A supplier of automation components sells air cylinders under its own name and has them made under contract. Its customers build small handling and packing machines. They need to push a load along a straight line where a cylinder with a rod would stick out too far, and they don't want to add a separate guide. The product is a double-acting rodless air cylinder that carries and guides the load itself.

Customers order many stroke lengths; this brief covers the 9 inch one. Hoses must reach either end, or both go to one end. Guide play must be adjustable on the machine.

The maker mills, turns, saws, presses, welds, moulds, grinds, coats and leak-tests. It buys castings, extrusions, forgings, sheet parts, rubber, bearings, springs and fasteners.

| Item | Target or limit |
|---|---|
| Volume | 10,000 a year, all strokes together |
| Stroke | 228.6 mm |
| Air | filtered, 1 to 8 bar |
| Thrust at 6 bar, empty carriage | 250 N |
| Payload, level and central | 60 kg at 0.2 m/s |
| Top speed, light load | 2 m/s |
| Carriage ratings about the bore axis, one at a time | 590 N down or sideways; 9 N m roll; 28 N m pitch or yaw |
| End of stroke | adjustable slowing, both ends |
| Length, width, height | 480, 60, 75 mm at most |
| Mass | 1.4 kg at most |
| Temperature | -30 to 80 °C |
| Ports | 1/8 NPT |
| Machine frame | M5 bolts on a 37 mm square at each end |
| Load plate | M5 bolts in two rows 20 mm apart; two 6 mm dowels 50 mm apart |
| Position sensing | the buyer's magnetic switches, 5.1 mm wide |
| Factory cost | 70 US dollars |

---

**How large a piston**

The carriage must give 250 N at 6 bar. A 20 mm bore has 314 mm² and gives 188 N before friction, so it is out. A 25 mm bore has 491 mm² and gives 294 N. I allow 44 N for seals, strips, bearing bands, wiper and guide preload, which leaves 250 N. A 32 mm bore would give plenty of margin but use 64% more air on every stroke. I take 25 mm. The friction estimate has no slack, so the 250 N stays open until friction is measured; if it exceeds 44 N, seal squeeze or guide preload must come down.

At 8 bar the thrust is 393 N, and the drive parts are sized for that. The payload sets the guide: 60 kg weighs 589 N, all that the brief asks of it downward, and stopping the load adds pitch. I rate the guide for 750 N down.

**Getting the thrust out of the barrel**

A magnetic coupling through a plain tube needs no slot and no strips. It lets go when a jolt exceeds its grip, though, and a round tube resists no roll, so it needs guide shafts. Two 10 mm steel shafts, 383 mm long, weigh 0.47 kg and would still sag about 3.3 mm under 590 N at mid-span.

I slot the barrel instead. An aluminium yoke reaches through the 5 mm slot with a neck 4 mm wide and 36 mm long. The barrel then serves as pressure vessel, beam and guide rail.

**Two strips that make way for the yoke**

A polyurethane strip seals the slot from inside. Between the two piston seals there is no pressure, so there it can leave its seat and dip 6.4 mm through a tunnel in the yoke. A polyamide cover strip keeps dirt out and climbs 5.3 mm over the yoke.

The cover strip sets the carriage length. Each ramp is 52 mm long and bends it to a radius of 129 mm. The tips of its clip legs lie about 1.3 mm from the neutral line, so they strain about 1%. Both ramps and the level part take 112 mm, and the carriage is 130 mm long.

Pressure spreads the slot, by an estimated 0.16 mm at 8 bar. The sealing strip's lips are 10.6 mm wide on 10 mm seats, so they stay covered.

**A guide cut from the barrel's own section**

Ball rails would run more easily. A single 12 x 8 mm steel rail of barrel length weighs 0.29 kg and would bring the cylinder to about 1.65 kg. Laid on the deck under an unchanged bridge, it would lift the carriage top by 8 mm, to 75.5 mm. Two rails on the 46 mm wide flanks measure 62 mm before any block is fitted. All three limits are broken, and ground rail works against the cost aim.

So four polyethylene bars run in two 90 degree grooves of the barrel, inside its width and below its deck. Each bar is 49 mm long and bears on flanks about 3.3 mm wide, or 162 mm². Under 750 N each bar takes 188 N, or 265 N square to its flank: 1.6 MPa. The bar centres are 73 mm apart, so 28 N m of pitch puts 192 N on each bar, a mean of 1.7 MPa.

The price is friction. At a coefficient of 0.1, the 45 degree flanks turn 590 N into 590 / cos 45° x 0.1 = 83 N of drag. That leaves about 167 N to accelerate 60 kg. An oiled felt lies between the bars on each side, fed by oilers in the end pieces.

The rear bars sit directly in the bridge. Behind the front bars lie two wedge strips, pushed by four M4 set screws, which take up sideways and vertical play together.

**Pushing without lifting or twisting**

If the yoke were bolted to the carriage, the piston and the guide would fight over alignment. Instead, two cheeks on the yoke enter an acetal coupler in the bridge. They have 0.1 to 0.16 mm of clearance on each face along the stroke, and about 0.5 mm of freedom sideways and upward. The guide alone then carries the load.

At 8 bar the cheeks press on about 34 mm², or 12 MPa. Each cheek is 4 mm wide and 7 mm long, loaded about 4 mm above its root: 196 N x 4 mm / 33 mm³ = 24 MPa. The roots are rounded at 1.5 mm because the thrust reverses every stroke.

The push acts 25 mm above the bore axis and tips the piston. Its bearing bands are 124 mm apart and take 393 x 25 / 124 = 79 N each.

**Stopping within the length**

Each end needs about 26 mm of air cushion. A 30.5 mm spear on the piston would need a bore of that length in the cap, ahead of the ports' cross drilling. Each cap would grow by about 13 mm, to some 455 mm overall. That is within the limit, but it takes room from the customer's machine for nothing. I turn it round: a tube fixed in the cap enters the hollow piston, whose length the strips need anyway. Each end then takes 23 mm of cap, 6 mm of spigot and 71 mm of half piston, or 428.6 mm with the stroke.

Stopping 60 kg from 0.2 m/s takes 1.2 J. The remaining 167 N of thrust adds 4.3 J over 26 mm. The cushion area is 412 mm², so the mean trapped pressure is about 5 bar. A brass screw sets the leak, and a pin keeps it from being wound out.

**Hoses at either end from one casting**

In each cap the upper ports feed that end. The lower ports meet a 5 mm passage running through the barrel wall. In the right cap a drilling joins this passage to the chamber, so both hoses can go to the left cap.

Both caps come from one die, with ports and needle places cored on both sides; machining decides the hand. That saves a die and serves the cost aim. It also crowds the casting: the wall beside each lower screw recess is about 1.25 mm at its thinnest, so the caps need impregnation and a leak test.

**Made to any stroke**

Only the barrel and the two strips change with stroke, and all three are cut to length from stock. The barrel is extruded as a closed hollow and slotted afterwards, so the bore stays round. The bridge and yoke are milled from extrusions. At 20,000 a year each, the carriage end pieces justify die casting, and the piston ends, levers and separators justify moulding. The piston ends are then turned where they bear and seal.

Seals, O-rings, strip profile, magnets, plugs, pins, oilers, slot nuts and standard screws are bought. Rod magnets in the piston work the switches through the aluminium wall. There is no wiring apart from the switches' own cables, which follow the barrel grooves.

**Assembly and adjustment**

1. Fit the caps with tubes, needles, pins and plugs.
2. Build the piston on the yoke, thread the sealing strip through it, and slide both into the barrel.
3. Lay on the cover strip. Fit coupler, slot nuts, strip closers and wiper to the bridge, and lower it over the yoke.
4. Slide in the lower wedge, the felts, the bars and the upper wedge; close with the end pieces and oilers.
5. Screw on the caps, pull the strips straight by their long tails, drive in the clamping levers and trim.
6. Set the guide screws and test for leaks.

The set screws stay reachable on the machine. The levers are driven out to renew the strips.

**Check against the brief**

- Volume: the processes suit 10,000 a year; output is to be tested in a first production run.
- Stroke: met, 228.6 mm.
- Thrust: 250 N by estimate, with no margin; to be tested.
- Air: at 1 bar there are 49 N against 44 N of friction; to be tested. At 8 bar the barrel wall bears an estimated 80 MPa; to be tested.
- Payload: to be tested. Both speeds: to be tested. Even an even stop of 60 kg from 0.2 m/s over 26 mm takes 46 N, at least 39.5 mm above the axis. That is 1.8 N m, or 6.5% of the pitch rating. With a guide rated for just 590 N down, the shares would then add up to about 1.06. Rated for 750 N down, they come to 589 / 750 + 0.065 = 0.85, and in such a stop they reach 1 with the load's centre about 130 mm above the axis. For the bars this rating is no harder than the rated pitch, since 750 N puts 188 N on each, against 192 N. The load must still be central and accelerated gently, and the guide must pass its test at 750 N before I release it for 60 kg.
- Carriage ratings: not shown yet; to be tested. The bars bear a mean of 1.7 MPa in pitch. Their pressure under side load and roll, and the polyethylene's creep and wear when warm, must be worked out first. The ratings apply one at a time, about the bore axis. A side force at the carriage top has a 39.5 mm lever, and its shares of side load and roll reach 1 at about 164 N.
- End slowing: adjustable at both ends; to be tested. There is no rubber buffer, so heavy loads need well-set cushions or outside absorbers. For 60 kg at 0.2 m/s they need the mean of about 5 bar worked out above; their peak pressure, and what they can stop alone at higher speeds, are still to be calculated.
- Size: met, 428.6 x 53.2 x 67.5 mm. The width includes set screws that stand 1.2 mm proud at their slackest setting.
- Mass: to be tested. The parts' volumes give about 1365 g, only 35 g under the limit.
- Temperature: to be tested, above all the fit of the polyethylene bars at 80 °C. Each fills 7 mm between its vees. At about 0.2 mm per metre and kelvin it outgrows the aluminium by some 0.07 mm from 20 °C, but has only 0.04 mm of play. At that setting the guide would drag hard or bind, so for hot work the set screws must be slackened by about 0.1 mm. To keep one setting over the whole range, the wedges need a springy backing, which isn't in the model yet.
- Ports, frame and load plate: met, with 1/8 NPT ports, M5 threads on a 37 mm square, M5 slot nuts in two rows 20 mm apart and two 6 mm H7 holes 50 mm apart. The switch grooves are 5.2 mm wide for 5.1 mm switches; the barrel drawing still needs a tolerance that keeps them from closing below that. Whether the magnets trip the buyer's switches is to be tested. Both hoses fit one end only at the left cap.
- Play adjustment: met, with 0.8 mm of take-up.
- Cost: not costed; parts and work must be priced against the 70 US dollars before release. The shared cap die, the cut-to-length sections and the plain guide serve it.

design.py (build123d, millimetres) builds the pieces and their assembly, and ends with product, the parts list, where each made piece names the folder of its shop programs. Its other words: bodies: what moves as one, the first standing still; joins: how the copies of a body hold; joints: a tree, each at 0 in the pose drawn; flexible: thin and springy; stops: copies that meet at the end of a range; order: each copy with the way it comes from, and how far; show: about six seconds of the product at work; stands: false if it is held, hung or bolted down; mounted: what a wall, door or bench holds; bends: pressed aside as the other moves; in_place: wound, tied or threaded where it sits; carries: the load of its use; yearly: how many are made in a year; spec: the ratings, loads, sizes and flows of such a product; drives: what moves each axis; tools: tool points with their payload; tolerances: datums, sizes and fits that matter, by piece. Part 1 of 2:

FILE: design.py
"""Rodless air cylinder with an adjustable external plain guide: 25 mm bore, 9 inch stroke, 1/8 NPT ports."""
from functools import cache
from math import atan, degrees, radians, sqrt, tan

from build123d import *


# ---- The axis. x runs along the barrel from its middle, z up from the underside of the caps.
BORE = 25
STROKE = 228.6
END_TO_CARRIAGE = 100  # end face to the carriage's middle, at either end of the stroke
CARRIAGE_X = -59.3
LENGTH = STROKE + 2 * END_TO_CARRIAGE
MID_Z = 24  # middle of the caps and of the barrel's outline
AXIS_Z = 28  # piston axis
WORKING_BAR, MOST_BAR = 6, 8

# ---- End caps. x = 0 is the face that seats on the barrel, the spigot points to +x.
CAP_L, CAP_W = 23, 48
CAP_BOW, CAP_CORNER_R, CAP_EDGE_R = 0.7, 4, 0.7
CAP_DRAFT, CORE_DRAFT, PORT_DRAFT, CORE_R = 1.2, 2, 1, 0.6
MOUNT_PITCH, MOUNT_D, MOUNT_DRILL, MOUNT_DEPTH = 37, 5, 4.2, 13
CAP_SCREW_Y, CAP_SCREW_ZS = 11, (9.5, 40.5)
SCREW_D, SCREW_PITCH, SCREW_CORE, SCREW_CLEAR = 4, 0.7, 3.3, 4.5  # M4, in caps and carriage
HEAD_BORE_D, CAP_HEAD_DEPTH, CAP_SCREW_L, BARREL_THREAD = 7.8, 4.8, 25, 9  # lengths
NPT_D, NPT_PITCH, NPT_DRILL, NPT_MOUTH_D = 10.24, 0.941, 8.7, 11.3  # 1/8-27 NPT, ASME B1.20.1: major diameter at the mouth; 11/32 inch tap drill
NPT_DRAFT = degrees(atan(1 / 32))  # the thread's taper, 1:16 on the diameter
NPT_LISTED_D = 9.9  # tap and threads are listed by one diameter, which the taper has 5.5 in from the mouth
PORT_X, PORT_ZS = -CAP_L + 8.5, (16, 32)
PORT_THREAD, PORT_DEPTH = 8.35, 9.8  # a wrench-tight fitting enters 6.9, and the tap's lead runs on past it
PAD_D, PAD_Y, PAD_BAND, PAD_DRAFT = 14, 24.2, 11.6, 10  # raised flat round the side ports; its band runs past the needle to the barrel
MEDAL_D, MEDAL_X, MEDAL_ZS, MEDAL_Y, ARROW_DEPTH = 5.8, -3.6, (14, 34), 24.1, 0.3  # cast arrows: the way each port drives
FACED_D, FACED_Y = 6.4, 23.6  # where an arrow is milled off
BLANK_D, BLANK_DEPTH = 9, 0.3  # place of the unused second end port
GALLERY_D, GALLERY_X = 4, PORT_X + 1.4  # cross ways between front and back ports
GALLERY_CORES = ((6.6, PORT_ZS[0] + 0.75, 0), (7.2, PORT_ZS[1] - 0.45, 7.8))  # each cored this large at this z, in to this y
PASSAGE_D, PASSAGE_Z = 5, 10  # lengthwise air way to the other end
PASSAGE_SEAT_D, PASSAGE_SEAT_DEPTH = 9, 1.15
RISER_D, BALL_D, BALL_SEAT_D, BALL_SEAT_Z = 3.5, 4, 3.96, 5.5  # upright drilling, shut by a ball that is pressed up onto its step
BALL_Z = BALL_SEAT_Z - sqrt(BALL_D ** 2 - RISER_D ** 2) / 2
SPIGOT_D, SPIGOT_L, SPIGOT_LEAD = 24.75, 6, 0.5
SPIGOT_GROOVE_D, SPIGOT_GROOVE_X, SPIGOT_GROOVE_W = 21.8, 1.7, 2.65
TUBE_SEAT_D, TUBE_SEAT_DEPTH = 9, 8
NEEDLE_X, NEEDLE_MOUTH_D = -5.7, 9.2
NEEDLE_BORE_D, NEEDLE_FLOOR_Y, NEEDLE_LEAD_Y, NEEDLE_LEAD = 8, 13.1, 19.8, 30  # the O-ring passes the pin's hole free, and a cone leads it into the bore
STOP_PIN_D, STOP_PIN_L, STOP_PIN_Y, STOP_PIN_SUNK = 2, 14, 21, 1  # driven in from the end face; its tip stands over the cushion screw's head
NEEDLE_THREAD_D, NEEDLE_PITCH, NEEDLE_THREAD_Y = 5, 0.5, 6.6
THROTTLE_D, THROTTLE_Y, BYPASS_D, BYPASS_Y = 2.5, 5.5, 2, 6.8
NEEDLE_CORE_D, NEEDLE_CORE_Y, NEEDLE_CORE_TIP_D = 8, 14, 4.2  # cored on both sides, machined on one
CAP_POCKETS = ([(6, 13.4), (17, 13.8), (21.5, 18), (10.5, 18)], [(13.6, 30), (21.5, 30), (15, 36), (11.8, 36)])
CAP_POCKET_DEPTH, CAP_POCKET_R = 6.8, 1.2
KIDNEY_R, KIDNEY_W, KIDNEYS = 7.9, 3.8, ((17, 146, -5), (249, 42, -3.5))  # cored in the spigot: first angle, span and floor
SOLE_POCKET_X, SOLE_POCKET_Y, SOLE_POCKET_L, SOLE_POCKET_W, SOLE_POCKET_Z = -11.5, 5.5, 13, 3.2, 10  # cored in the underside

# ---- Clamping levers, in the caps' coordinates
CHANNEL_HALF, CHANNEL_DRAFT, FLOOR_SQUEEZE = 7, 1, 0.4
WING, WING_Z, WING_H, WING_X = 1.5, 45.8, 3, -2.5  # dovetail ridge on each flank
LEVER_TOP, LEVER_FOOT, LEVER_NOSE, LEVER_PLAY = 47.9, 40.2, 1, 0.1
ROOF_HALF, ROOF_SLOPE, TOOTH_H, TOOTH_BITE = 5.5, 2.5, 0.45, 0.15  # the toothed roof wedges the strips down: 0.45 of squeeze at the first tooth, 0.85 at the last
ARM_L, ARM_TOP, ARM_SLIT = 9, 42.5, 1.1  # each skirt ends in a springy arm
BARB, BARB_H = 0.5, 1.6  # its barb, square at the back: reach into the cap, and height
CATCH_D, CATCH_Y, CATCH_Z, CATCH_DEPTH = 3.175, 6.25, 41.6, 2.6  # recess for the barb in each wall of the channel
PANEL_L, PANEL_W, PANEL_DEPTH, PANEL_X = 19, 10.6, 0.3, -10.3
LEVER_POCKETS, LEVER_POCKET_L, LEVER_POCKET_W, LEVER_POCKET_DEPTH, LEVER_POCKET_PITCH = 4, 3.8, 9, 1.5, 5.4

# ---- Barrel
BARREL_L = LENGTH - 2 * CAP_L
BARREL_W, BARREL_H, DECK_HALF = 46, 40, 18
DECK_Z = MID_Z + BARREL_H / 2
VEE_Y, VEE_RISE = 14.5, 15  # root of the 90 degree guide grooves, above and below the middle
VEE_Z = MID_Z + VEE_RISE
VEE_STEP, FLANK_HALF = 0.7, 7
SWITCH_SLOT, SWITCH_ROOM, SWITCH_LIP, SWITCH_FLOOR_Y = 5.2, 8.2, 1.6, 17  # takes 5.1 mm switches and M5 groove keys
SLOT_W, SLOT_SEAT_Z, BORE_LEAD = 5, 41.6, 0.5
# Three hollows a side leave a braced wall: at 8 bar the slot opens 0.16 and the wall bears 80 MPa
BARREL_VOIDS = ([(4.5, 5.7), (7.6, 5.9), (7.4, 11.6), (6, 13.7), (4.7, 13.5)],
                [(7.7, 15.4), (10, 13.1), (14.4, 11.5), (17.6, 16.4), (12.2, 20.5)],
                [(14, 30.2), (18.6, 32.2), (13.6, 37.8), (11.6, 36.6)])

# ---- Strips. Between the piston seals the one dips through the yoke and the other climbs over it.
STRIP_L = LENGTH - 0.3  # as trimmed; both go in 40 longer, with tails to pull them straight by
COVER_W, COVER_T = 10, 0.8
CLIP_GAP, CLIP_LEG, CLIP_H, CLIP_LIP, CLIP_BARB, CLIP_RAMP = 2.7, 0.6, 1, 0.1, 0.3, 0.6  # the cover strip's legs snap under the lips of the sealing strip's ribs
RIB_GIVE = 0.35  # the ribs lean away from the slot's walls, and bend aside for the barbs
SEAT_W, SEAL_W, SEAL_WEB_Z = 10, 10.6, 41.9  # the strip's feathered lips are wider than their seats, and stay pressed on them as the slot opens
SEAT_EDGE_Z, SEAL_LIP_Z = (AXIS_Z + sqrt(BORE ** 2 - w ** 2) / 2 for w in (SEAT_W, SEAL_W))
RIB_Z = DECK_Z - COVER_T
SEAL_WAVE = (-6.4, 18, 38)  # rise, half the level part, length of each ramp
COVER_WAVE = (5.3, 4, 52)  # R 129, which strains the legs' tips by 1%
SEAL_TAIL_SLOPE = 1.5  # degrees by which the sealing strip falls under the levers
STRIP_ROOM = 0.25  # round the strips where they run through the piston

# ---- Cushions
CUSHION_L = 26
TUBE_D, TUBE_BORE, TUBE_GRIP, TUBE_IN, TUBE_NOSE, TUBE_NOSE_D = 10, 6.5, 0.03, 7, 2, 8.6  # a light press, which the die-cast seat bears without yielding
TUBE_L = CUSHION_L + 4.5
NEEDLE_HEAD_D, NEEDLE_HEAD_L, NEEDLE_HEAD_Y, NEEDLE_KEY, NEEDLE_KEY_DEPTH = 7.8, 4.6, 19, 3, 2.2
NEEDLE_GROOVE_D, NEEDLE_GROOVE_W, NEEDLE_GROOVE_AT = 5.6, 2, 1.5
NEEDLE_RELIEF_D, NEEDLE_RELIEF, NEEDLE_THREAD_END = 4.2, 1.3, 11
NEEDLE_STEM_D, NEEDLE_STEM_END, NEEDLE_TIP_D, NEEDLE_L = 3.5, 11.4, 1.5, 14.4  # the cone seats 0.7 before the head would
NEEDLE_PILOT_D, NEEDLE_PILOT_DEPTH = 3, 2.8  # takes the broach's chips

# ---- Piston, yoke and coupling; x from the carriage's middle
PISTON_HALF = END_TO_CARRIAGE - CAP_L - SPIGOT_L
STOP_H, STOP_D, STOP_BORE, STOP_GAP = 0.5, 23.2, 16, 3
FLANGE_D, FLANGE_T = 24.2, 3
PISTON_GROOVE_D, PISTON_GROOVE_W = 19, 3.7
BAND_D, BAND_W = 24.65, 3.8  # still free in the smallest bore at 80 degrees C
FLANGE_X = PISTON_HALF - STOP_H - FLANGE_T
BAND_X = FLANGE_X - PISTON_GROOVE_W - BAND_W
STEM_D, STEM_X, PARTITION, CUSHION_BORE = 14, 36.5, 2, 11
CUSHION_MOUTH_D, CUSHION_GROOVE_D, CUSHION_GROOVE_X, CUSHION_GROOVE_W = 12.5, 15.6, 66, 3.15
COLLAR_T, COLLAR_TOP, WEB_T = 2.5, 35.4, 2.4
BLADE_X, BLADE_T, BLADE_ZS = 27.5, 3.6, (21.5, 32.5)
LIFT_Z = AXIS_Z + BORE / 2 - 0.06  # crest of the ramp that presses the sealing strip home
PIN_X, PIN_D, PIN_L, PIN_PLAY, PIN_FLOAT = 32, 3, 20, 0.2, 0.4  # the pin only keeps the piston end in: its slot leaves all thrust to the collar
MAGNET_D, MAGNET_L, MAGNET_X, MAGNET_Y, MAGNET_PLAY, MAGNET_WALL = 4, 8, 52, 9.2, 0.08, 1.2  # rods, poled along the stroke as the switches sense it
STAKE_Y, STAKE_T, STAKE_LIP = MAGNET_Y + MAGNET_D / 2, 0.4, 0.6  # the pocket's rim is heat-staked over each magnet
YOKE_HALF, YOKE_D, YOKE_FLAT_Y, YOKE_FOOT_Z, YOKE_BORE = 42, 23.6, PIN_L / 2, 19.1, 14.2
TUNNEL_HALF, TUNNEL_Z, TROUGH_Z = SEAL_W / 2 + 0.3, 37.3, 35.3
NECK_W, NECK_HALF = 4, SEAL_WAVE[1]
SADDLE_Y, SADDLE_ZS = 9.5, (44.6, 46.4)
CHEEK_HALF, CHEEK_Y, CHEEK_Z, CHEEK_LEAD, RAIL_Z = 3.5, 5.5, 55.8, 0.5, 49.2
ROOT_R, RELIEF_W, RELIEF_Z = 1.5, 16, 33.3  # round at the roots of cheeks and neck; a relief sinks the neck's root into the thick of the walls
SEPARATOR_T, SEPARATOR_X, SEPARATOR_GRIP = 4, 42, 0.1
KEYHOLE_D, KEYHOLE_X, KEYHOLE_Z = 3.5, NECK_HALF - 1.2, 41.6  # drilled across the neck, and open at its end
COUPLER_D, COUPLER_TOP, COUPLER_WALL, COUPLER_PLAY, COUPLER_FLOAT, COUPLER_GRIP = 24, 58.2, 1.8, 0.1, 0.5, 0.08
WINDOW_R, WINDOW_DRAFT, WINDOW_LEAD, WINDOW_FLARE = 0.4, 0.5, 0.3, 1  # along the stroke each mouth flares, clear of its cheek's root
PISTON_SEAL_W, CUSHION_SEAL_W = 3.25, 2.8

# ---- Carriage
CARRIAGE_L, CARRIAGE_W, TOP_W, TOP_Z = 130, 52, 32, 67.5
END_L, END_DRAFT, POCKET_DRAFT = 14, 2, 3
BRIDGE_HALF = CARRIAGE_L / 2 - END_L
LEDGE_Z, LEDGE_W, SHOULDER_Z, LEG_Z = 58.6, 1.8, 50, 34
UNDER_Z, LIP_Y = DECK_Z + 0.8, DECK_HALF + 0.7
KEY_SLOT_Y, KEY_SLOT_W, KEY_ROOM_W, KEY_LIP_Z, KEY_FLOOR_Z, KEY_X = 10, 5.2, 8.4, 64.9, 60.4, 22  # for slot 5 groove keys
DOWEL_D, DOWEL_DEPTH, DOWEL_PITCH = 6, 4, 50  # locating holes, H7
SIDE_HOLE_D, SIDE_HOLE_MOUTH_D, SIDE_HOLE_PITCH, SIDE_HOLE_Z = 5.5, 6.1, 35, TOP_Z - 5
END_SCREW_Y, END_SCREW_Z, END_HEAD_DEPTH, END_SCREW_L, BRIDGE_THREAD = 15.5, 55, 4.2, 16, 8.5  # lengths
END_NOTCH_Z, END_LEG_Y, END_EDGE_R = 54.5, 21.7, 0.4  # floor of the notch beside each head, inside of the legs, blend round the outer face
END_BOSS_Y, END_BOSS_L = 21.1, 9  # seats the oiler
END_LUG_Y, END_VEE_Y = 20, 22.3  # tips and root of the boss's vee, which reaches round the guide bar and shuts the backing strips in at every setting
SET_SCREWS, SET_SCREW_PITCH, SET_SCREW_L = 4, 30, 5  # they take up the guide's play and are set with thread lock
OILER_X, OILER_Y, OILER_SEAT_D = 5, CARRIAGE_W / 2 - 0.25, 6.2  # a ball oiler lies flush in each leg of each end piece
CREASE_X, CREASE_DROP = 7.5, 0.3  # the top falls away a little more beyond a crease
CEILING_HALF, CEILING_Z = 12.2, 50
# The middle hollow is narrow, so that the coupler bears on solid metal behind both cheeks, over its whole height
BRIDGE_VOIDS = ([(-4, 52.5), (4, 52.5), (4, 58), (-4, 58)], [(17.7, 48.6), (20.5, 44.4), (24, 44.4), (24, 49), (20.6, 52.4)])
# Each guide bar is a square on edge between two 90 degree vees. The rear seat is in the bridge; the front one is two backing strips,
# which the set screws drive against the bars' backs and so apart, onto the floor and the roof of their groove
BAR_X, BAR_L, BAR_H, BAR_NOSE_Y, BAR_BACK_Y, BAR_SEAT_Y, BAR_PLAY = 12, 49, 6.6, 15.5, 20.6, 21.5, 0.04
BAR_HOLE_D, BAR_HOLE_DEPTH, OIL_WAY_D = 4.5, 2.4, 1.5  # the oiler's shank pins the bar; oil runs on through its nose and along the vee's root to the felt
BAR_GROOVE_H, BACKING_TIP_Y, BACKING_Y, BACKING_GAP, BACKING_L, ADJUST = 6.8, 18.8, 21.8, 0.8, 101.6, 0.4
FELT_L, FELT_W, FELT_T, FELT_LEAD = 23.8, 5.5, 5, 0.6  # lies on edge, as the bars do
WIPER_Y, WIPER_W, WIPER_Z, WIPER_HALF, WIPER_R, WIPER_GRIP = 14.9, 1.6, 46.8, 62, 4, 0.1
WIPER_ROOT_Z, WIPER_HEEL, WIPER_TIP, WIPER_REACH, WIPER_PRESS = 45.3, 0.5, 0.7, 2.1, 0.2
END_POCKET_DEPTH, END_POCKET_HALF, END_POCKET_Z, END_LEDGE_ZS, END_GAP_HALF = 11.5, 10.3, 65, (47.2, 49.2), 1.7
CLOSER_L, CLOSER_HEAD_HALF, CLOSER_HEAD_T, CLOSER_PLAY, SHOE_HALF, SHOE_NOSE, SHOE_PLAY = 9.5, 9, 2.2, 0.1, 4.8, 4, 0.2
PEG_D, PEG_L, PEG_HOLE_DEPTH, PEG_Y, PEG_Z, PEG_GRIP, PEG_PLATE_T, PEG_PLATE_Z = 3, 4, 5, 7, 52.8, 0.1, 2, 55  # two pegs hold each closer on the bridge

# ---- Standard parts
PLUG_D, PLUG_L, PLUG_KEY, PLUG_KEY_DEPTH = 10.1, 6.35, 4.76, 3.5  # flush pipe plug, 1/4 inch long, 3/16 inch key; sealant fills the room over its crests
OILER_D, OILER_L, OILER_HEAD_D, OILER_HEAD_T, OILER_BALL, OILER_GRIP = 4, 6, 6, 1.5, 2.5, 0.08  # drive-in ball oiler; its shank is knurled
CAP_RING, NEEDLE_RING, PASSAGE_RING = (21.5, 2), (5.5, 1.5), (6, 1.5)  # O-rings, bore and cord
KEY_L, KEY_W, KEY_T, KEY_EDGE, KEY_NECK, KEY_RIB = 11.5, 8, 3.7, 2.4, 4.8, 0.8  # groove key for slot 5
KEY_THREAD, KEY_END, KEY_BALL, KEY_BALL_OUT = 5, 4, 2, 0.84  # its thread, and the sprung ball that keeps it in place

# ---- Places that repeat
SIDES = (-1, 1)
CAP_SCREWS = [(s * CAP_SCREW_Y, z) for s in SIDES for z in CAP_SCREW_ZS]
MOUNT_HOLES = [(s * MOUNT_PITCH / 2, MID_Z + t * MOUNT_PITCH / 2) for s in SIDES for t in SIDES]
SET_SCREW_XS = [(k - (SET_SCREWS - 1) / 2) * SET_SCREW_PITCH for k in range(SET_SCREWS)]
SIDE_HOLE_XS = [k * SIDE_HOLE_PITCH for k in (-1, 0, 1)]
BASED = (Align.CENTER, Align.CENTER, Align.MIN)
X, Y, Z = Vector(1, 0, 0), Vector(0, 1, 0), Vector(0, 0, 1)


# ---------------------------------------------------------------- drawing aids
def outline(corners, r=0):
    """A closed outline through corners (u, v) or (u, v, radius); r rounds those that name no radius."""
    points = [c[:2] for c in corners]
    clockwise = sum(a[0] * b[1] - b[0] * a[1] for a, b in zip(points, points[1:] + points[:1])) < 0
    with BuildSketch(mode=Mode.PRIVATE) as sketch:
        Polygon(*(points[::-1] if clockwise else points), align=None)
        for u, v, *own in corners:
            if radius := own[0] if own else r:
                fillet(sketch.vertices().sort_by_distance((u, v, 0))[0], radius)
    return sketch.sketch


def flipped(corners):
    return [(-c[0], *c[1:]) for c in reversed(corners)]


def symmetric(half, r=0):
    return outline(half + flipped(half), r)


def across(x):
    """The plane square to the barrel at x; its coordinates are y and z."""
    return Plane.YZ.offset(x)


def lengthwise(y):
    """The upright plane along the barrel at y; its coordinates are x and z."""
    return Plane.XZ.offset(-y)


def rod(start, way, d, length, draft=0, mode=Mode.ADD):
    """Adds a round from start along way, which narrows by its draft."""
    with Locations(Plane(start, z_dir=way)):
        if draft:
            Cone(d / 2, d / 2 - length * tan(radians(draft)), length, align=BASED, mode=mode)
        else:
            Cylinder(d / 2, length, align=BASED, mode=mode)


def hole(start, way, d, depth, draft=0, point=False):
    """Cuts a hole from start along way; with point it ends in a 118 degree drill's cone."""
    rod(start, way, d, depth, draft, Mode.SUBTRACT)
    if point:
        with Locations(Plane(Vector(start) + way * depth, z_dir=way)):
            Cone(d / 2, 0, d / 2 / tan(radians(59)), align=BASED, mode=Mode.SUBTRACT)


def countersink(start, way, d):
    """Cuts a 90 degree cone that is d across at start."""
    with Locations(Plane(Vector(start) - way, z_dir=way)):
        Cone(d / 2 + 1, 0, d / 2 + 1, align=BASED, mode=Mode.SUBTRACT)


def core(sketch, depth, draft, r):
    """The room that a core leaves in a casting or moulding: it narrows by its draft, and its floor is rounded."""
    inward = Axis((0, 0, 0), sketch.faces()[0].normal_at() * depth)
    with BuildPart(mode=Mode.PRIVATE) as room:
        extrude(sketch, depth, taper=draft)
        fillet(room.edges().group_by(inward)[-1], r)
    return room.part


def hexagon_socket(top, across_flats, depth):
    with BuildSketch(Plane.XY.offset(top), mode=Mode.PRIVATE) as key:
        RegularPolygon(across_flats / 2, 6, major_radius=False)
    extrude(key.sketch, -depth, mode=Mode.SUBTRACT)


def turned(corners):
    """Adds a body of revolution about z, from its outline (radius, z)."""
    revolve(Plane.XZ * outline(corners), Axis.Z)


def wave(z, shape, middle, start, end):
    """A strip's path in x and z: level at z, with a wave of tangent arcs round x = middle."""
    rise, level, ramp = shape
    with BuildLine(mode=Mode.PRIVATE) as path:
        Line((start, z), (middle - level - ramp, z))
        for x, z0, z1 in ((middle - level - ramp, z, z + rise), (middle + level, z + rise, z)):
            first = TangentArc((x, z0), (x + ramp / 2, (z0 + z1) / 2), tangent=(1, 0))
            TangentArc(first @ 1, (x + ramp, z1), tangent=first % 1)
        Line((middle - level, z + rise), (middle + level, z + rise))
        Line((middle + level + ramp, z), (end, z))
    return path.wire()


def below_wave(z, shape):
    """All that lies under a strip's path, along the piston."""
    top = wave(z, shape, 0, -PISTON_HALF, PISTON_HALF)
    with BuildSketch(mode=Mode.PRIVATE) as region:
        with BuildLine():
            add(top)
            Polyline((-PISTON_HALF, z), (-PISTON_HALF, 0), (PISTON_HALF, 0), (PISTON_HALF, z))
        make_face()
    return region.sketch


# ---------------------------------------------------------------- barrel and strips
def slot_section(width=SEAT_W, edge_z=SEAT_EDGE_Z, top=SLOT_W):
    """The slot with the sealing strip's sloping seats, which run out into the bore at that width."""
    slope = (SLOT_SEAT_Z - edge_z) / (width - SLOT_W) * 2
    return symmetric([(width / 2 + 1, edge_z - slope), (SLOT_W / 2, SLOT_SEAT_Z), (top / 2, RIB_Z)])


def barrel_section():
    side, mouth, lip_y = BARREL_W / 2, DECK_HALF - VEE_Y, BARREL_W / 2 - SWITCH_LIP
    upper = [(SWITCH_FLOOR_Y, SWITCH_SLOT / 2, 1), (SWITCH_FLOOR_Y + 1.5, SWITCH_ROOM / 2, 1), (lip_y, SWITCH_ROOM / 2, 0.4), (lip_y, SWITCH_SLOT / 2, 0.3),
             (side, SWITCH_SLOT / 2, 0.3), (side, FLANK_HALF, 0.8), (DECK_HALF, VEE_RISE - mouth - VEE_STEP, 0.4), (DECK_HALF, VEE_RISE - mouth, 0.4),
             (VEE_Y, VEE_RISE, 1), (DECK_HALF, VEE_RISE + mouth, 0.5), (DECK_HALF, BARREL_H / 2, 0.8)]
    half = [(y, MID_Z - z, r) for y, z, r in reversed(upper)] + [(y, MID_Z + z, r) for y, z, r in upper]
    with BuildSketch(mode=Mode.PRIVATE) as section:
        add(symmetric(half))
        with Locations((0, AXIS_Z)):
            Circle(BORE / 2, mode=Mode.SUBTRACT)
        add(slot_section(), mode=Mode.SUBTRACT)
        with Locations((0, DECK_Z)):
            Rectangle(COVER_W + 0.3, 2 * COVER_T, mode=Mode.SUBTRACT)  # the cover strip lies flush
        with Locations((0, PASSAGE_Z)):
            Circle(PASSAGE_D / 2, mode=Mode.SUBTRACT)
        with Locations(*CAP_SCREWS):
            Circle(SCREW_CORE / 2, mode=Mode.SUBTRACT)
        for void in BARREL_VOIDS:
            add([outline(void, 0.6), outline(flipped(void), 0.6)], mode=Mode.SUBTRACT)
    return section.sketch


def make_barrel():
    with BuildPart() as barrel:
        extrude(across(0) * barrel_section(), BARREL_L / 2, both=True)
        for end in SIDES:
            for y, z in CAP_SCREWS:
                hole((end * BARREL_L / 2, y, z), -end * X, SCREW_D, BARREL_THREAD)
            countersink((end * BARREL_L / 2, 0, AXIS_Z), -end * X, BORE + 2 * BORE_LEAD)
    return barrel.part


def sealing_strip_section():
    with BuildSketch(mode=Mode.PRIVATE) as section:
        add(slot_section(SEAL_W, SEAL_LIP_Z, SLOT_W - 2 * RIB_GIVE))
        with Locations((0, AXIS_Z)):
            Circle(BORE / 2, mode=Mode.SUBTRACT)  # its underside continues the bore, and the lips run out on it
        with Locations((0, SEAL_LIP_Z)):
            Rectangle(BORE, BORE, align=BASED[1:], mode=Mode.INTERSECT)
        gap, lip = CLIP_GAP / 2, RIB_Z - CLIP_LIP
        add(symmetric([(gap + CLIP_BARB, SEAL_WEB_Z, 0.3), (gap + CLIP_BARB, lip - CLIP_RAMP), (gap, lip), (gap, DECK_Z)]), mode=Mode.SUBTRACT)
    return section.sketch


def cover_strip_section():
    """Its barbs slope both ways: they draw the strip home, and let go again when it is ploughed up."""
    out, lip, foot = CLIP_GAP / 2, RIB_Z - CLIP_LIP, RIB_Z - CLIP_H
    leg = [(out, RIB_Z), (out, lip), (out + CLIP_BARB, lip - CLIP_RAMP), (out, foot), (out - CLIP_LEG, foot), (out - CLIP_LEG, RIB_Z)]
    return symmetric([(COVER_W / 2, DECK_Z), (COVER_W / 2, RIB_Z), *leg])


def threaded_strip(section, z, shape, tail_slope):
    """An extruded strip as it lies with the carriage in its place, and with its tails wedged down in the caps."""
    seat, fall = BARREL_L / 2, tan(radians(tail_slope))
    with BuildLine(mode=Mode.PRIVATE) as tail:
        bend = TangentArc((seat - 1, z), (seat + 1, z - fall), tangent=(1, 0))
        PolarLine(bend @ 1, STRIP_L / 2 - seat - 1, direction=bend % 1)
    path = Plane.XZ * Wire([*mirror(tail.line, Plane.YZ).edges(), *wave(z, shape, CARRIAGE_X, 1 - seat, seat - 1).edges(), *tail.edges()])
    with BuildPart() as strip:
        sweep(Plane((-STRIP_L / 2, 0, z - (STRIP_L / 2 - seat) * fall), Y, (1, 0, fall)) * Pos(0, -z) * section, path)
    return strip.part


def make_sealing_strip():
    return threaded_strip(sealing_strip_section(), SLOT_SEAT_Z, SEAL_WAVE, SEAL_TAIL_SLOPE)


def make_cover_strip():
    return threaded_strip(cover_strip_section(), RIB_Z, COVER_WAVE, ROOF_SLOPE)


# ---------------------------------------------------------------- end caps
def cap_outline():
    half, corner = CAP_W / 2, CAP_W / 2 - CAP_BOW
    with BuildSketch(mode=Mode.PRIVATE) as shape:
        with BuildLine():
            for u, v in ((1, 0), (0, 1), (-1, 0), (0, -1)):
                ThreePointArc(((u + v) * corner, MID_Z + (v - u) * corner), (u * half, MID_Z + v * half), ((u - v) * corner, MID_Z + (v + u) * corner))
        make_face()
        fillet(shape.vertices(), CAP_CORNER_R)
    return shape.sketch


def channel_half(x):
    """Half the width of the lever's channel, a wedge that opens toward the end face."""
    return CHANNEL_HALF - x * tan(radians(CHANNEL_DRAFT))


def channel_section(x):
    """The channel at x; its arched floor stands a little above the bore and squeezes the sealing strip."""
    drop = channel_half(x) - CHANNEL_HALF - FLOOR_SQUEEZE
    with BuildSketch(mode=Mode.PRIVATE) as section:
        add(symmetric([(channel_half(x), SEAT_EDGE_Z - 0.2 - drop, 0.6), (channel_half(x), CAP_W + 2)]))
        with Locations((0, AXIS_Z - drop)):
            Circle(BORE / 2, mode=Mode.SUBTRACT)
    return across(x) * section.sketch


def wing_section(x, play=0):
    """The dovetail at x; with play it bears on its upper flanks only."""
    y, z = channel_half(x) - play, WING_Z + play
    return across(x) * symmetric([(y - 0.2, z - WING_H / 2 - 0.2), (y + WING - 0.2, z - 0.2), (y + WING - 0.2, z + 0.2), (y - 0.2, z + WING_H / 2 + 0.2)])


def arrow(way):
    return outline([(way * u, v) for u, v in ((-1.8, -0.6), (0.2, -0.6), (0.2, -1.5), (2, 0), (0.2, 1.5), (0.2, 0.6), (-1.8, 0.6))])


def kidney_cores(grow=0):
    """The cores that keep the spigot's walls even; they open into the chamber."""
    cores = []
    for first, span, floor in KIDNEYS:
        with BuildSketch(across(SPIGOT_L + 1), mode=Mode.PRIVATE) as kidney:
            SlotArc(Edge.make_circle(KIDNEY_R, Plane((0, AXIS_Z, 0)), first, first + span), KIDNEY_W + 2 * grow)
        cores.append(core(kidney.sketch, floor - grow - SPIGOT_L - 1, CORE_DRAFT, CORE_R))
    return cores


@cache
def cap_body():
    """What stays as cast. One die serves both ends."""
    with BuildPart() as body:
        extrude(across(0) * cap_outline(), -CAP_L, taper=CAP_DRAFT)
        fillet(body.faces().sort_by(Axis.X)[0].edges(), CAP_EDGE_R)
        spread = tan(radians(PAD_DRAFT))
        band = [(PAD_Y - 1, MID_Z - PAD_BAND / 2 - spread), (PAD_Y, MID_Z - PAD_BAND / 2), (PAD_Y, MID_Z + PAD_BAND / 2), (PAD_Y - 1, MID_Z + PAD_BAND / 2 + spread)]
        extrude(across(0) * symmetric(band), PORT_X)
        loft([channel_section(-CAP_L - 1), channel_section(1)], ruled=True, mode=Mode.SUBTRACT)
        loft([wing_section(-CAP_L - 1), wing_section(WING_X)], ruled=True, mode=Mode.SUBTRACT)
        for y, z in CAP_SCREWS:
            hole((-CAP_L, y, z), X, HEAD_BORE_D, CAP_HEAD_DEPTH, CORE_DRAFT)
        hole((-CAP_L, 0, PASSAGE_Z), X, BLANK_D, BLANK_DEPTH, 20)
        for side in SIDES:
            for z in PORT_ZS:
                rod((PORT_X, side * PAD_Y, z), -side * Y, PAD_D, 1.2, -PAD_DRAFT)
            for z, way in zip(MEDAL_ZS, SIDES):
                rod((MEDAL_X, side * MEDAL_Y, z), -side * Y, MEDAL_D, 1, -PAD_DRAFT)
                extrude(lengthwise(side * MEDAL_Y) * Pos(MEDAL_X, z) * arrow(way), ARROW_DEPTH, dir=-side * Y, mode=Mode.SUBTRACT)
            hole((NEEDLE_X, side * PAD_Y, MID_Z), -side * Y, NEEDLE_CORE_D, PAD_Y - NEEDLE_CORE_Y, CORE_DRAFT)
            hole((NEEDLE_X, side * NEEDLE_CORE_Y, MID_Z), -side * Y, NEEDLE_CORE_TIP_D, NEEDLE_CORE_Y - THROTTLE_Y - 0.3, CORE_DRAFT)
            for d, z, y in GALLERY_CORES:
                hole((PORT_X, side * (PAD_Y - PORT_DEPTH + 1), z), -side * Y, d, PAD_Y - PORT_DEPTH + 1 - y, PORT_DRAFT)
        with BuildSketch(mode=Mode.PRIVATE) as sole_pockets:
            with Locations(*[(SOLE_POCKET_X, s * SOLE_POCKET_Y) for s in SIDES]):
                SlotOverall(SOLE_POCKET_L, SOLE_POCKET_W)
        add(core(sole_pockets.sketch, SOLE_POCKET_Z, CORE_DRAFT, CORE_R), mode=Mode.SUBTRACT)
        for pocket in CAP_POCKETS:
            for corners in (pocket, flipped(pocket)):
                add(core(across(0) * outline(corners, CAP_POCKET_R), -CAP_POCKET_DEPTH, 3, CORE_R), mode=Mode.SUBTRACT)
    return body.part


def riser_top(joined):
    return AXIS_Z - 2 if joined else PORT_ZS[0] + 2


def end_cap(needle_side, joined):
    """A machined cap. The upper ports feed this end through the cushion tube; the lower ones meet the barrel's
    passage. Where the riser has joined the two, the passage feeds this end, so both hoses can come to the other cap."""
    root, land, tip = SPIGOT_GROOVE_D / 2, SPIGOT_D / 2, SPIGOT_GROOVE_X + SPIGOT_GROOVE_W
    spigot = [(0, 0), (0, land), (SPIGOT_GROOVE_X, land), (SPIGOT_GROOVE_X, root), (tip, root), (tip, land),
              (SPIGOT_L - SPIGOT_LEAD, land), (SPIGOT_L, land - SPIGOT_LEAD), (SPIGOT_L, 0)]
    with BuildPart() as cap:
        add(cap_body())
        revolve(Plane.XY.offset(AXIS_Z) * outline(spigot), Axis((0, 0, AXIS_Z), X))
        add(kidney_cores(), mode=Mode.SUBTRACT)

        # end face: cap screws, foot mounting threads, the end port and the stop pin
        for y, z in CAP_SCREWS:
            hole((-CAP_L, y, z), X, SCREW_CLEAR, CAP_L)
        for y, z in MOUNT_HOLES:
            hole((-CAP_L, y, z), X, MOUNT_DRILL, CAP_L)
            hole((-CAP_L, y, z), X, MOUNT_D, MOUNT_DEPTH)
            countersink((-CAP_L, y, z), X, MOUNT_D + 0.4)
        hole((-CAP_L, 0, AXIS_Z), X, NPT_DRILL, CAP_L + SPIGOT_L)
        hole((-CAP_L, 0, AXIS_Z), X, NPT_D, PORT_THREAD, NPT_DRAFT)
        countersink((-CAP_L, 0, AXIS_Z), X, NPT_MOUTH_D)
        hole((-CAP_L, needle_side * STOP_PIN_Y, MID_Z), X, STOP_PIN_D, CAP_L + NEEDLE_X)

        # side ports and their cross drillings
        for z in PORT_ZS:
            for side in SIDES:
                mouth = (PORT_X, side * PAD_Y, z)
                hole(mouth, -side * Y, NPT_DRILL, PORT_DEPTH)
                hole(mouth, -side * Y, NPT_D, PORT_THREAD, NPT_DRAFT)
                with Locations(Plane(mouth, z_dir=-side * Y)):
                    Cone(NPT_MOUTH_D / 2, 0, NPT_MOUTH_D / 2, align=BASED, mode=Mode.SUBTRACT)
        hole((GALLERY_X, -PAD_Y, PORT_ZS[1]), Y, GALLERY_D, 2 * PAD_Y)

        # the way to the barrel's passage
        hole((0, 0, PASSAGE_Z), -X, PASSAGE_D, -PORT_X, point=True)
        hole((0, 0, PASSAGE_Z), -X, PASSAGE_SEAT_D, PASSAGE_SEAT_DEPTH)
        hole((GALLERY_X, 0, 0), Z, RISER_D, riser_top(joined), point=True)
        hole((GALLERY_X, 0, 0), Z, BALL_SEAT_D, BALL_SEAT_Z)
        if joined:
            for side in SIDES:  # its lower ports drive no other way: their arrows are faced off
                hole((MEDAL_X, side * FACED_Y, MEDAL_ZS[0]), side * Y, FACED_D, 1)

        # recesses for the lever's barbs
        for side in SIDES:
            hole((0, side * CATCH_Y, CATCH_Z), -X, CATCH_D, CATCH_DEPTH)

        # cushion: tube seat, bypass from the chamber, needle bore and throttle seat
        hole((SPIGOT_L, 0, AXIS_Z), -X, TUBE_SEAT_D, TUBE_SEAT_DEPTH)
        countersink((SPIGOT_L, 0, AXIS_Z), -X, TUBE_SEAT_D + 0.6)
        hole((SPIGOT_L, needle_side * BYPASS_Y, MID_Z), -X, BYPASS_D, SPIGOT_L - NEEDLE_X)
        mouth = (NEEDLE_X, needle_side * PAD_Y, MID_Z)
        for d, y in ((NEEDLE_MOUTH_D, NEEDLE_LEAD_Y), (NEEDLE_BORE_D, NEEDLE_FLOOR_Y), (NEEDLE_THREAD_D, NEEDLE_THREAD_Y), (NEEDLE_THREAD_D - NEEDLE_PITCH, THROTTLE_Y)):
            hole(mouth, -needle_side * Y, d, PAD_Y - y)
        hole((NEEDLE_X, needle_side * NEEDLE_LEAD_Y, MID_Z), -needle_side * Y, NEEDLE_MOUTH_D, 2, NEEDLE_LEAD)
        hole(mouth, -needle_side * Y, THROTTLE_D, PAD_Y, point=True)
    return cap.part


def make_left_cap():
    return end_cap(-1, joined=False)


def make_right_cap():
    return end_cap(1, joined=True)


def lever_top(x):
    return LEVER_TOP + x * tan(radians(CAP_DRAFT))


def lever_section(x, foot):
    y, lean = channel_half(x) - LEVER_PLAY, tan(radians(1.5))
    low = WING_Z - WING_H / 2
    return across(x) * symmetric([(y - (low - foot) * lean, foot), (y, low), (y, WING_Z), (y - 0.05, lever_top(x))])


def make_clamping_lever():
    """A wedge in the cap's dovetail. Its roof presses both strips onto the channel's floor; saw teeth slide over the cover strip
    on the way in and bite when it pulls. Two barbs snap into the cap; for service the lever is driven out by its nose, and renewed with the strips."""
    slope = tan(radians(ROOF_SLOPE))
    roof = Plane((0, 0, DECK_Z + TOOTH_H - TOOTH_BITE), (1, 0, slope), (-slope, 0, 1))
    rib = LEVER_POCKET_PITCH - LEVER_POCKET_L
    pocket_xs = [(k - (LEVER_POCKETS - 1) / 2) * LEVER_POCKET_PITCH - CAP_L / 2 for k in range(LEVER_POCKETS)]
    wall, ledge = channel_half(-CATCH_DEPTH), LEVER_PLAY - CATCH_DEPTH
    barb = [(ledge, wall - 0.4), (ledge, wall + BARB), (ledge + 0.6, wall + BARB), (-0.2, wall - 0.4)]
    with BuildPart() as lever:
        loft([lever_section(-CAP_L, LEVER_FOOT), lever_section(-0.1, LEVER_FOOT)], ruled=True)
        loft([lever_section(-0.1, DECK_Z + 0.2), lever_section(LEVER_NOSE, DECK_Z + 0.2)], ruled=True)
        loft([wing_section(-CAP_L, LEVER_PLAY), wing_section(WING_X, LEVER_PLAY)], ruled=True)
        extrude(roof.location * (across(0) * symmetric([(ROOF_HALF + 0.2, -6), (ROOF_HALF, 0, 0.4)])), CAP_L + 1, both=True, mode=Mode.SUBTRACT)
        for x in pocket_xs:
            back = x + LEVER_POCKET_L / 2 + 0.1
            tooth = outline([(back, 0.1), (back, -TOOTH_H), (back + 0.2, -TOOTH_H), (back + rib - 0.1, 0.1)])
            extrude(roof.location * (Plane.XZ * tooth), COVER_W / 2, both=True)
        with BuildSketch(roof, mode=Mode.PRIVATE) as pockets:
            with Locations(*[(x, 0) for x in pocket_xs]):
                RectangleRounded(LEVER_POCKET_L, LEVER_POCKET_W, 0.8)
        add(core(pockets.sketch, LEVER_POCKET_DEPTH, 3, CORE_R), mode=Mode.SUBTRACT)
        with BuildSketch(Plane.XZ):
            with Locations((-0.1, ARM_TOP + ARM_SLIT / 2)):
                SlotOverall(2 * ARM_L, ARM_SLIT)
        extrude(amount=CAP_W, both=True, mode=Mode.SUBTRACT)
        for side in SIDES:
            extrude(Plane.XY.offset(CATCH_Z) * outline([(x, side * y) for x, y in barb]), BARB_H / 2, both=True)
        with BuildSketch(Plane((PANEL_X, 0, lever_top(PANEL_X) - PANEL_DEPTH), X, (-tan(radians(CAP_DRAFT)), 0, 1))):
            RectangleRounded(PANEL_L, PANEL_W, 0.4)
        extrude(amount=1, taper=-10, mode=Mode.SUBTRACT)
    return lever.part


def cushion_tube_profile():
    """Outside (radius, z) from the pressed end to the nose; z = 0 is the shoulder."""
    seat = (TUBE_SEAT_D + TUBE_GRIP) / 2
    return [(seat - 0.3, -TUBE_IN), (seat, -TUBE_IN + 1), (seat, 0), (TUBE_D / 2, 0), (TUBE_D / 2, TUBE_L - TUBE_NOSE), (TUBE_NOSE_D / 2, TUBE_L)]


def make_cushion_tube():
    with BuildPart() as tube:
        turned([(TUBE_BORE / 2, -TUBE_IN), *cushion_tube_profile(), (TUBE_BORE / 2, TUBE_L)])
    return tube.part


def cushion_screw_profile():
    """Outside (radius, z) from the tip to the top of the head at z = 0, without its two grooves."""
    thread, head = NEEDLE_THREAD_D / 2, NEEDLE_HEAD_D / 2
    return [(NEEDLE_TIP_D / 2, -NEEDLE_L), (NEEDLE_STEM_D / 2, -NEEDLE_STEM_END), (NEEDLE_STEM_D / 2, -NEEDLE_THREAD_END), (thread - 0.4, -NEEDLE_THREAD_END),
            (thread, -NEEDLE_THREAD_END + 0.4), (thread, -NEEDLE_HEAD_L), (head - 0.2, -NEEDLE_HEAD_L), (head, -NEEDLE_HEAD_L + 0.2), (head, -0.2), (head - 0.2, 0)]


def make_cushion_screw():
    with BuildPart() as screw:
        turned([(0, -NEEDLE_L), *cushion_screw_profile(), (0, 0)])
        for d, top, width in ((NEEDLE_GROOVE_D, NEEDLE_GROOVE_AT, NEEDLE_GROOVE_W), (NEEDLE_RELIEF_D, NEEDLE_HEAD_L, NEEDLE_RELIEF)):
            with BuildSketch(Plane.XY.offset(-top)):
                Circle(NEEDLE_HEAD_D)
                Circle(d / 2, mode=Mode.SUBTRACT)
            extrude(amount=-width, mode=Mode.SUBTRACT)
        hole((0, 0, 0), -Z, NEEDLE_PILOT_D, NEEDLE_PILOT_DEPTH, point=True)
        hexagon_socket(0, NEEDLE_KEY + 0.05, NEEDLE_KEY_DEPTH)
    return screw.part


# ---------------------------------------------------------------- piston and yoke
def yoke_section():
    (under, top), neck = SADDLE_ZS, NECK_W / 2
    with BuildSketch(mode=Mode.PRIVATE) as section:
        with Locations((0, AXIS_Z)):
            Circle(YOKE_D / 2)
        add(symmetric([(YOKE_FLAT_Y, YOKE_FOOT_Z), (YOKE_FLAT_Y, DECK_Z)]), mode=Mode.INTERSECT)
        add(symmetric([(neck, TUNNEL_Z), (neck, under, 0.4), (SADDLE_Y, under, 0.5), (SADDLE_Y, CHEEK_Z, 0.8), (CHEEK_Y, CHEEK_Z, 0.8), (CHEEK_Y, top, 0.4)]))
        with Locations((0, AXIS_Z)):
            Circle(YOKE_BORE / 2, mode=Mode.SUBTRACT)
        add(symmetric([(TUNNEL_HALF, AXIS_Z), (TUNNEL_HALF, TROUGH_Z), (TUNNEL_HALF - (TUNNEL_Z - TROUGH_Z), TUNNEL_Z, 0.8)]), mode=Mode.SUBTRACT)
    return section.sketch


YOKE_STEPS = [(CHEEK_HALF, RAIL_Z), (NECK_HALF, TROUGH_Z)]  # from this x outward it is milled down to that z


def make_yoke():
    """The sealing strip runs through its tunnel, the cover strip over its saddle. Two cheeks drive the carriage; rails spread their load along the saddle."""
    steps = [[(x, z, ROOT_R), (x + YOKE_HALF, z), (x + YOKE_HALF, TOP_Z), (x, TOP_Z)] for x, z in YOKE_STEPS]
    relief = [(NECK_HALF, RELIEF_Z, ROOT_R), (NECK_HALF + RELIEF_W, RELIEF_Z, ROOT_R), (NECK_HALF + RELIEF_W, TOP_Z), (NECK_HALF, TOP_Z)]
    lead = [(CHEEK_HALF - CHEEK_LEAD - 1, CHEEK_Z + 1), (CHEEK_HALF + 1, CHEEK_Z - CHEEK_LEAD - 1), (CHEEK_HALF + 1, CHEEK_Z + 1)]
    with BuildPart() as yoke:
        extrude(across(0) * yoke_section(), YOKE_HALF, both=True)
        for end in SIDES:
            for cut in (*steps, relief, lead):
                extrude(Plane.XZ * outline(cut if end > 0 else flipped(cut)), YOKE_D, both=True, mode=Mode.SUBTRACT)
            hole((end * PIN_X, -YOKE_FLAT_Y, AXIS_Z), Y, PIN_D, 2 * YOKE_FLAT_Y)
            hole((end * KEYHOLE_X, -NECK_W / 2, KEYHOLE_Z), Y, KEYHOLE_D, NECK_W)
    return yoke.part


def magnet_outline(y, grow, r=0):
    """A magnet as seen from the side, larger by grow all round."""
    half = [(MAGNET_L / 2 + grow, s * (MAGNET_D / 2 + grow)) for s in SIDES]
    return lengthwise(y) * Pos(MAGNET_X, AXIS_Z) * symmetric(half, r)

def piston_end_body(stock=0, rim=0):
    """The moulding, split along y = 0. stock stands on collar, band and seal groove until they are turned, rim on the magnets' bosses until they are staked."""
    face, groove, lean = FLANGE_X + FLANGE_T, BAND_X + BAND_W, 0.2
    stem, band, root, flange = STEM_D / 2, BAND_D / 2 + stock, PISTON_GROOVE_D / 2 + stock, FLANGE_D / 2
    profile = [(STEM_X, 0), (STEM_X, stem - 0.4), (STEM_X + 0.4, stem), (YOKE_HALF - 1.5 * stock, stem), (YOKE_HALF - stock, flange), (YOKE_HALF + COLLAR_T - lean, flange), (YOKE_HALF + COLLAR_T, stem, 0.8),
               (BAND_X, stem, 0.8), (BAND_X + lean, band), (groove + stock / 2, band), (groove + stock, root), (FLANGE_X - stock, root), (FLANGE_X - stock / 2, flange),
               (face - 0.5, flange), (face, flange - 0.5), (face, 0)]
    with BuildPart() as body:
        revolve(Plane.XY.offset(AXIS_Z) * outline(profile), Axis((0, 0, AXIS_Z), X))
        relief = outline([(0, COLLAR_TOP), (BORE, COLLAR_TOP - 1), (0, 2 * AXIS_Z), (-BORE, COLLAR_TOP - 1)])  # the strip passes over the collar
        extrude(across(YOKE_HALF - 1) * relief, 2 * COLLAR_T, mode=Mode.SUBTRACT)
        with BuildSketch(Plane.XZ):  # keel, and the ramp that lifts the strip back into its seat
            keel = flange - 0.2
            add(outline([(YOKE_HALF + 1, AXIS_Z - keel), (BAND_X + 1, AXIS_Z - keel), (BAND_X + 1, AXIS_Z + keel), (BAND_X - 1.5, LIFT_Z + 0.1), (YOKE_HALF + 1, DECK_Z)]))
            add(below_wave(LIFT_Z, SEAL_WAVE), mode=Mode.INTERSECT)
        extrude(amount=WEB_T / 2, both=True)
        with BuildSketch(Plane.XZ):  # blade for the cross pin
            add(outline([(BLADE_X, BLADE_ZS[0], 2), (STEM_X + 1, BLADE_ZS[0]), (STEM_X + 1, BLADE_ZS[1]), (BLADE_X, BLADE_ZS[1], 2)]))
            with Locations((PIN_X + PIN_FLOAT / 2, AXIS_Z)):
                SlotCenterToCenter(PIN_FLOAT, PIN_D + PIN_PLAY, mode=Mode.SUBTRACT)
        extrude(amount=BLADE_T / 2, both=True)
        for side in SIDES:
            extrude(magnet_outline(side * stem / 2, MAGNET_PLAY + MAGNET_WALL, MAGNET_WALL), STAKE_Y + STAKE_T + rim - stem / 2, dir=side * Y, taper=1)
            bed = side * (MAGNET_Y + MAGNET_PLAY)
            hole((MAGNET_X - MAGNET_L / 2 - MAGNET_PLAY, bed, AXIS_Z), X, MAGNET_D + 2 * MAGNET_PLAY, MAGNET_L + 2 * MAGNET_PLAY)
            extrude(magnet_outline(bed, MAGNET_PLAY), MAGNET_D, dir=side * Y, mode=Mode.SUBTRACT)
        with BuildSketch(across(face)):  # stop ring; by its gaps air reaches the whole face when the piston rests on the cap
            with Locations((0, AXIS_Z)):
                Circle(STOP_D / 2)
                Circle(STOP_BORE / 2, mode=Mode.SUBTRACT)
                Rectangle(STOP_GAP, BORE, mode=Mode.SUBTRACT)
                Rectangle(BORE, STOP_GAP, mode=Mode.SUBTRACT)
        extrude(amount=STOP_H)
        hole((face, 0, AXIS_Z), -X, CUSHION_BORE + 0.3, face - STEM_X - PARTITION, 0.5)
    return body.part


def piston_end_turned(rim=0):
    with BuildPart() as piston:
        add(piston_end_body(rim=rim))
        hole((CUSHION_GROOVE_X, 0, AXIS_Z), X, CUSHION_GROOVE_D, CUSHION_GROOVE_W)
        hole((CUSHION_GROOVE_X, 0, AXIS_Z), X, CUSHION_MOUTH_D, PISTON_HALF - CUSHION_GROOVE_X)
    return piston.part


def make_piston_end():
    with BuildPart() as piston:
        add(piston_end_turned())
        for side in SIDES:
            extrude(magnet_outline(side * STAKE_Y, MAGNET_PLAY), STAKE_T, dir=side * Y)
            extrude(magnet_outline(side * STAKE_Y, -STAKE_LIP), STAKE_T, dir=side * Y, mode=Mode.SUBTRACT)
    return piston.part


def make_strip_separator():
    """A plough in the slot: it unclips the cover strip from the sealing strip ahead of the yoke's neck.
    Its crest stands above the saddle's edge and carries the cover strip over it.
    Its knob is pressed sideways into the neck's keyhole; in use the slot's walls keep it there."""
    back = NECK_HALF
    with BuildPart() as plough:
        with BuildSketch(Plane.XZ) as side:
            add(outline([(back, AXIS_Z), (SEPARATOR_X, AXIS_Z), (SEPARATOR_X, CEILING_Z), (back, CEILING_Z)]))
            add(below_wave(RIB_Z - CLIP_H - STRIP_ROOM / 2, COVER_WAVE), mode=Mode.INTERSECT)
            add(below_wave(RIB_Z + STRIP_ROOM, SEAL_WAVE), mode=Mode.SUBTRACT)
            fillet(side.vertices().group_by(Axis.X)[-1], 0.4)
            with Locations((KEYHOLE_X, KEYHOLE_Z)):
                Circle((KEYHOLE_D + SEPARATOR_GRIP) / 2)
        extrude(amount=SEPARATOR_T / 2, both=True)
    return plough.part


def make_coupler():
    """Holds the yoke's cheeks closely along the stroke and lets them float across and upward.
    Its light press fit only keeps it in for assembly; in use it is shut in between bridge and yoke."""
    height, gap = COUPLER_TOP - CEILING_Z, CHEEK_HALF + COUPLER_PLAY + 0.06
    depth, room = height - COUPLER_WALL, COUPLER_FLOAT + WINDOW_R  # the cheeks stay on the flat of each window
    inner, width = CHEEK_Y - room, SADDLE_Y - CHEEK_Y + 2 * room
    with BuildPart() as coupler:
        rod((0, 0, CEILING_Z), Z, COUPLER_D + COUPLER_GRIP, height, 0.5)
        chamfer(coupler.edges().filter_by(GeomType.CIRCLE).group_by(Axis.Z)[-1], 0.5)
        with BuildSketch(Plane.XY.offset(CEILING_Z), mode=Mode.PRIVATE) as windows:  # one for each cheek
            with GridLocations(0, CHEEK_Y + SADDLE_Y, 1, 2):
                RectangleRounded(2 * gap, width, WINDOW_R)
        add(core(windows.sketch, depth, WINDOW_DRAFT, WINDOW_R - 0.1), mode=Mode.SUBTRACT)
        shrink = WINDOW_FLARE * tan(radians(WINDOW_DRAFT))
        for side in SIDES:
            mouth = Plane((0, side * (CHEEK_Y + SADDLE_Y) / 2, CEILING_Z))
            with BuildSketch(mouth):
                RectangleRounded(2 * (gap + WINDOW_FLARE), width + 2 * WINDOW_LEAD, WINDOW_R)
            with BuildSketch(mouth.offset(WINDOW_FLARE)):
                RectangleRounded(2 * (gap - shrink), width - 2 * shrink, WINDOW_R - shrink)
            loft(ruled=True, mode=Mode.SUBTRACT)
        with BuildSketch(Plane.XY.offset(CEILING_Z), mode=Mode.PRIVATE) as pockets:
            RectangleRounded(2 * gap, 2 * (inner - COUPLER_WALL), 1)
            rim = sqrt((COUPLER_D / 2 - COUPLER_WALL) ** 2 - (inner - 1) ** 2)
            with GridLocations(rim + gap + COUPLER_WALL, 0, 2, 1):  # behind the cheeks it stays solid
                RectangleRounded(rim - gap - COUPLER_WALL, 2 * inner, 1)
        add(core(pockets.sketch, depth, 1, CORE_R), mode=Mode.SUBTRACT)
    return coupler.part


def make_piston_seal():
    """U-cup 25 x 19 x 3.25; the lips face +z, toward the chamber."""
    inner, outer, w = PISTON_GROOVE_D / 2, BORE / 2, PISTON_SEAL_W
    with BuildPart() as seal:
        turned([(inner, 0), (outer - 0.3, 0), (outer - 0.2, 1.2), (outer + 0.35, w - 0.4), (outer - 0.3, w), (outer - 1.2, 1.4), (inner + 1.1, 1.4), (inner + 0.4, w), (inner - 0.2, w - 0.4), (inner, 1.2)])
    return seal.part


def make_cushion_seal():
    """Floats in its groove: trapped air seats it on its back, incoming air lifts it and passes round it and through the notches."""
    lip, rim, w = TUBE_D / 2 - 0.1, CUSHION_GROOVE_D / 2 - 0.3, CUSHION_SEAL_W
    with BuildPart() as seal:
        turned([(lip + 0.7, 0), (rim, 0), (rim, w), (lip + 1.3, w), (lip + 1.3, 1.4), (lip + 0.5, w - 0.6), (lip, w - 1)])
        with Locations((0, 0, w)), PolarLocations(rim, 4):
            Box(3, 2, 1.2, mode=Mode.SUBTRACT)
    return seal.part


# ---------------------------------------------------------------- carriage
def carriage_flank():
    """The outside that bridge and end pieces share, from the top corner to the foot of the leg."""
    top, side = TOP_W / 2, CARRIAGE_W / 2
    return [(top, TOP_Z, 0.7), (top, LEDGE_Z, 0.4), (top + LEDGE_W, LEDGE_Z - 0.2, 1.2), (side, SHOULDER_Z, 3), (side, LEG_Z, 1)]


def bridge_section():
    def half(seat):
        outer, inner = WIPER_Y - WIPER_GRIP, WIPER_Y - WIPER_W + WIPER_GRIP
        return [*carriage_flank(), (LIP_Y + 1.1, LEG_Z, 0.4), (LIP_Y, LEG_Z + 1, 0.4), *seat, (LIP_Y, UNDER_Z, 0.4), (outer, WIPER_ROOT_Z + 0.2, 0.3),
                (outer, WIPER_Z), (inner, WIPER_Z), (inner, UNDER_Z, 0.3), (CEILING_HALF, UNDER_Z, 0.4), (CEILING_HALF, CEILING_Z, 0.4)]

    low, high, floor, lip = VEE_Z - BAR_GROOVE_H / 2, VEE_Z + BAR_GROOVE_H / 2, BACKING_Y + ADJUST, BAR_SEAT_Y - LIP_Y
    vee, groove = [(LIP_Y, VEE_Z - lip, 0.3), (BAR_SEAT_Y, VEE_Z, 0.8), (LIP_Y, VEE_Z + lip, 0.3)], [(LIP_Y, low), (floor, low), (floor, high), (LIP_Y, high)]
    mouth, room = KEY_SLOT_W / 2, KEY_ROOM_W / 2
    key_slot = symmetric([(room - 1.2, KEY_FLOOR_Z, 0.6), (room, KEY_FLOOR_Z + 1.2, 0.6), (room, KEY_LIP_Z), (mouth, KEY_LIP_Z), (mouth, TOP_Z - 0.3), (mouth + 0.6, TOP_Z + 0.3)])
    middle, shoulder = BRIDGE_VOIDS
    with BuildSketch(mode=Mode.PRIVATE) as section:
        add(outline(half(vee) + flipped(half(groove))))
        with Locations(*[(s * KEY_SLOT_Y, 0) for s in SIDES]):
            add(key_slot, mode=Mode.SUBTRACT)
        with Locations(*[(s * END_SCREW_Y, END_SCREW_Z) for s in SIDES]):
            Circle(SCREW_CORE / 2, mode=Mode.SUBTRACT)
        add([outline(void, 1) for void in (middle, shoulder, flipped(shoulder))], mode=Mode.SUBTRACT)
    return section.sketch


def make_guiding_bridge():
    with BuildPart() as bridge:
        extrude(across(0) * bridge_section(), BRIDGE_HALF, both=True)
        hole((0, 0, CEILING_Z), Z, COUPLER_D, COUPLER_TOP - CEILING_Z)
        for s in SIDES:
            hole((s * DOWEL_PITCH / 2, 0, TOP_Z), -Z, DOWEL_D, DOWEL_DEPTH)
            hole((s * DOWEL_PITCH / 2, 0, TOP_Z), -Z, DOWEL_D - 0.2, DOWEL_DEPTH + 0.6, point=True)
            countersink((s * DOWEL_PITCH / 2, 0, TOP_Z), -Z, DOWEL_D + 0.6)
            for end in SIDES:
                hole((end * BRIDGE_HALF, s * END_SCREW_Y, END_SCREW_Z), -end * X, SCREW_D, BRIDGE_THREAD)
                hole((end * BRIDGE_HALF, s * PEG_Y, PEG_Z), -end * X, PEG_D, PEG_HOLE_DEPTH, point=True)
        for x in SIDE_HOLE_XS:
            hole((x, -TOP_W / 2, SIDE_HOLE_Z), Y, SIDE_HOLE_D, TOP_W)
            for s in SIDES:
                rod((x, s * TOP_W / 2, SIDE_HOLE_Z), -s * Y, SIDE_HOLE_MOUTH_D, 1, 45, Mode.SUBTRACT)
        for x in SET_SCREW_XS:
            hole((x, -CARRIAGE_W / 2, VEE_Z), Y, SCREW_D, CARRIAGE_W / 2 - BACKING_Y)
            countersink((x, -CARRIAGE_W / 2, VEE_Z), Y, SCREW_D + 0.6)
    return bridge.part
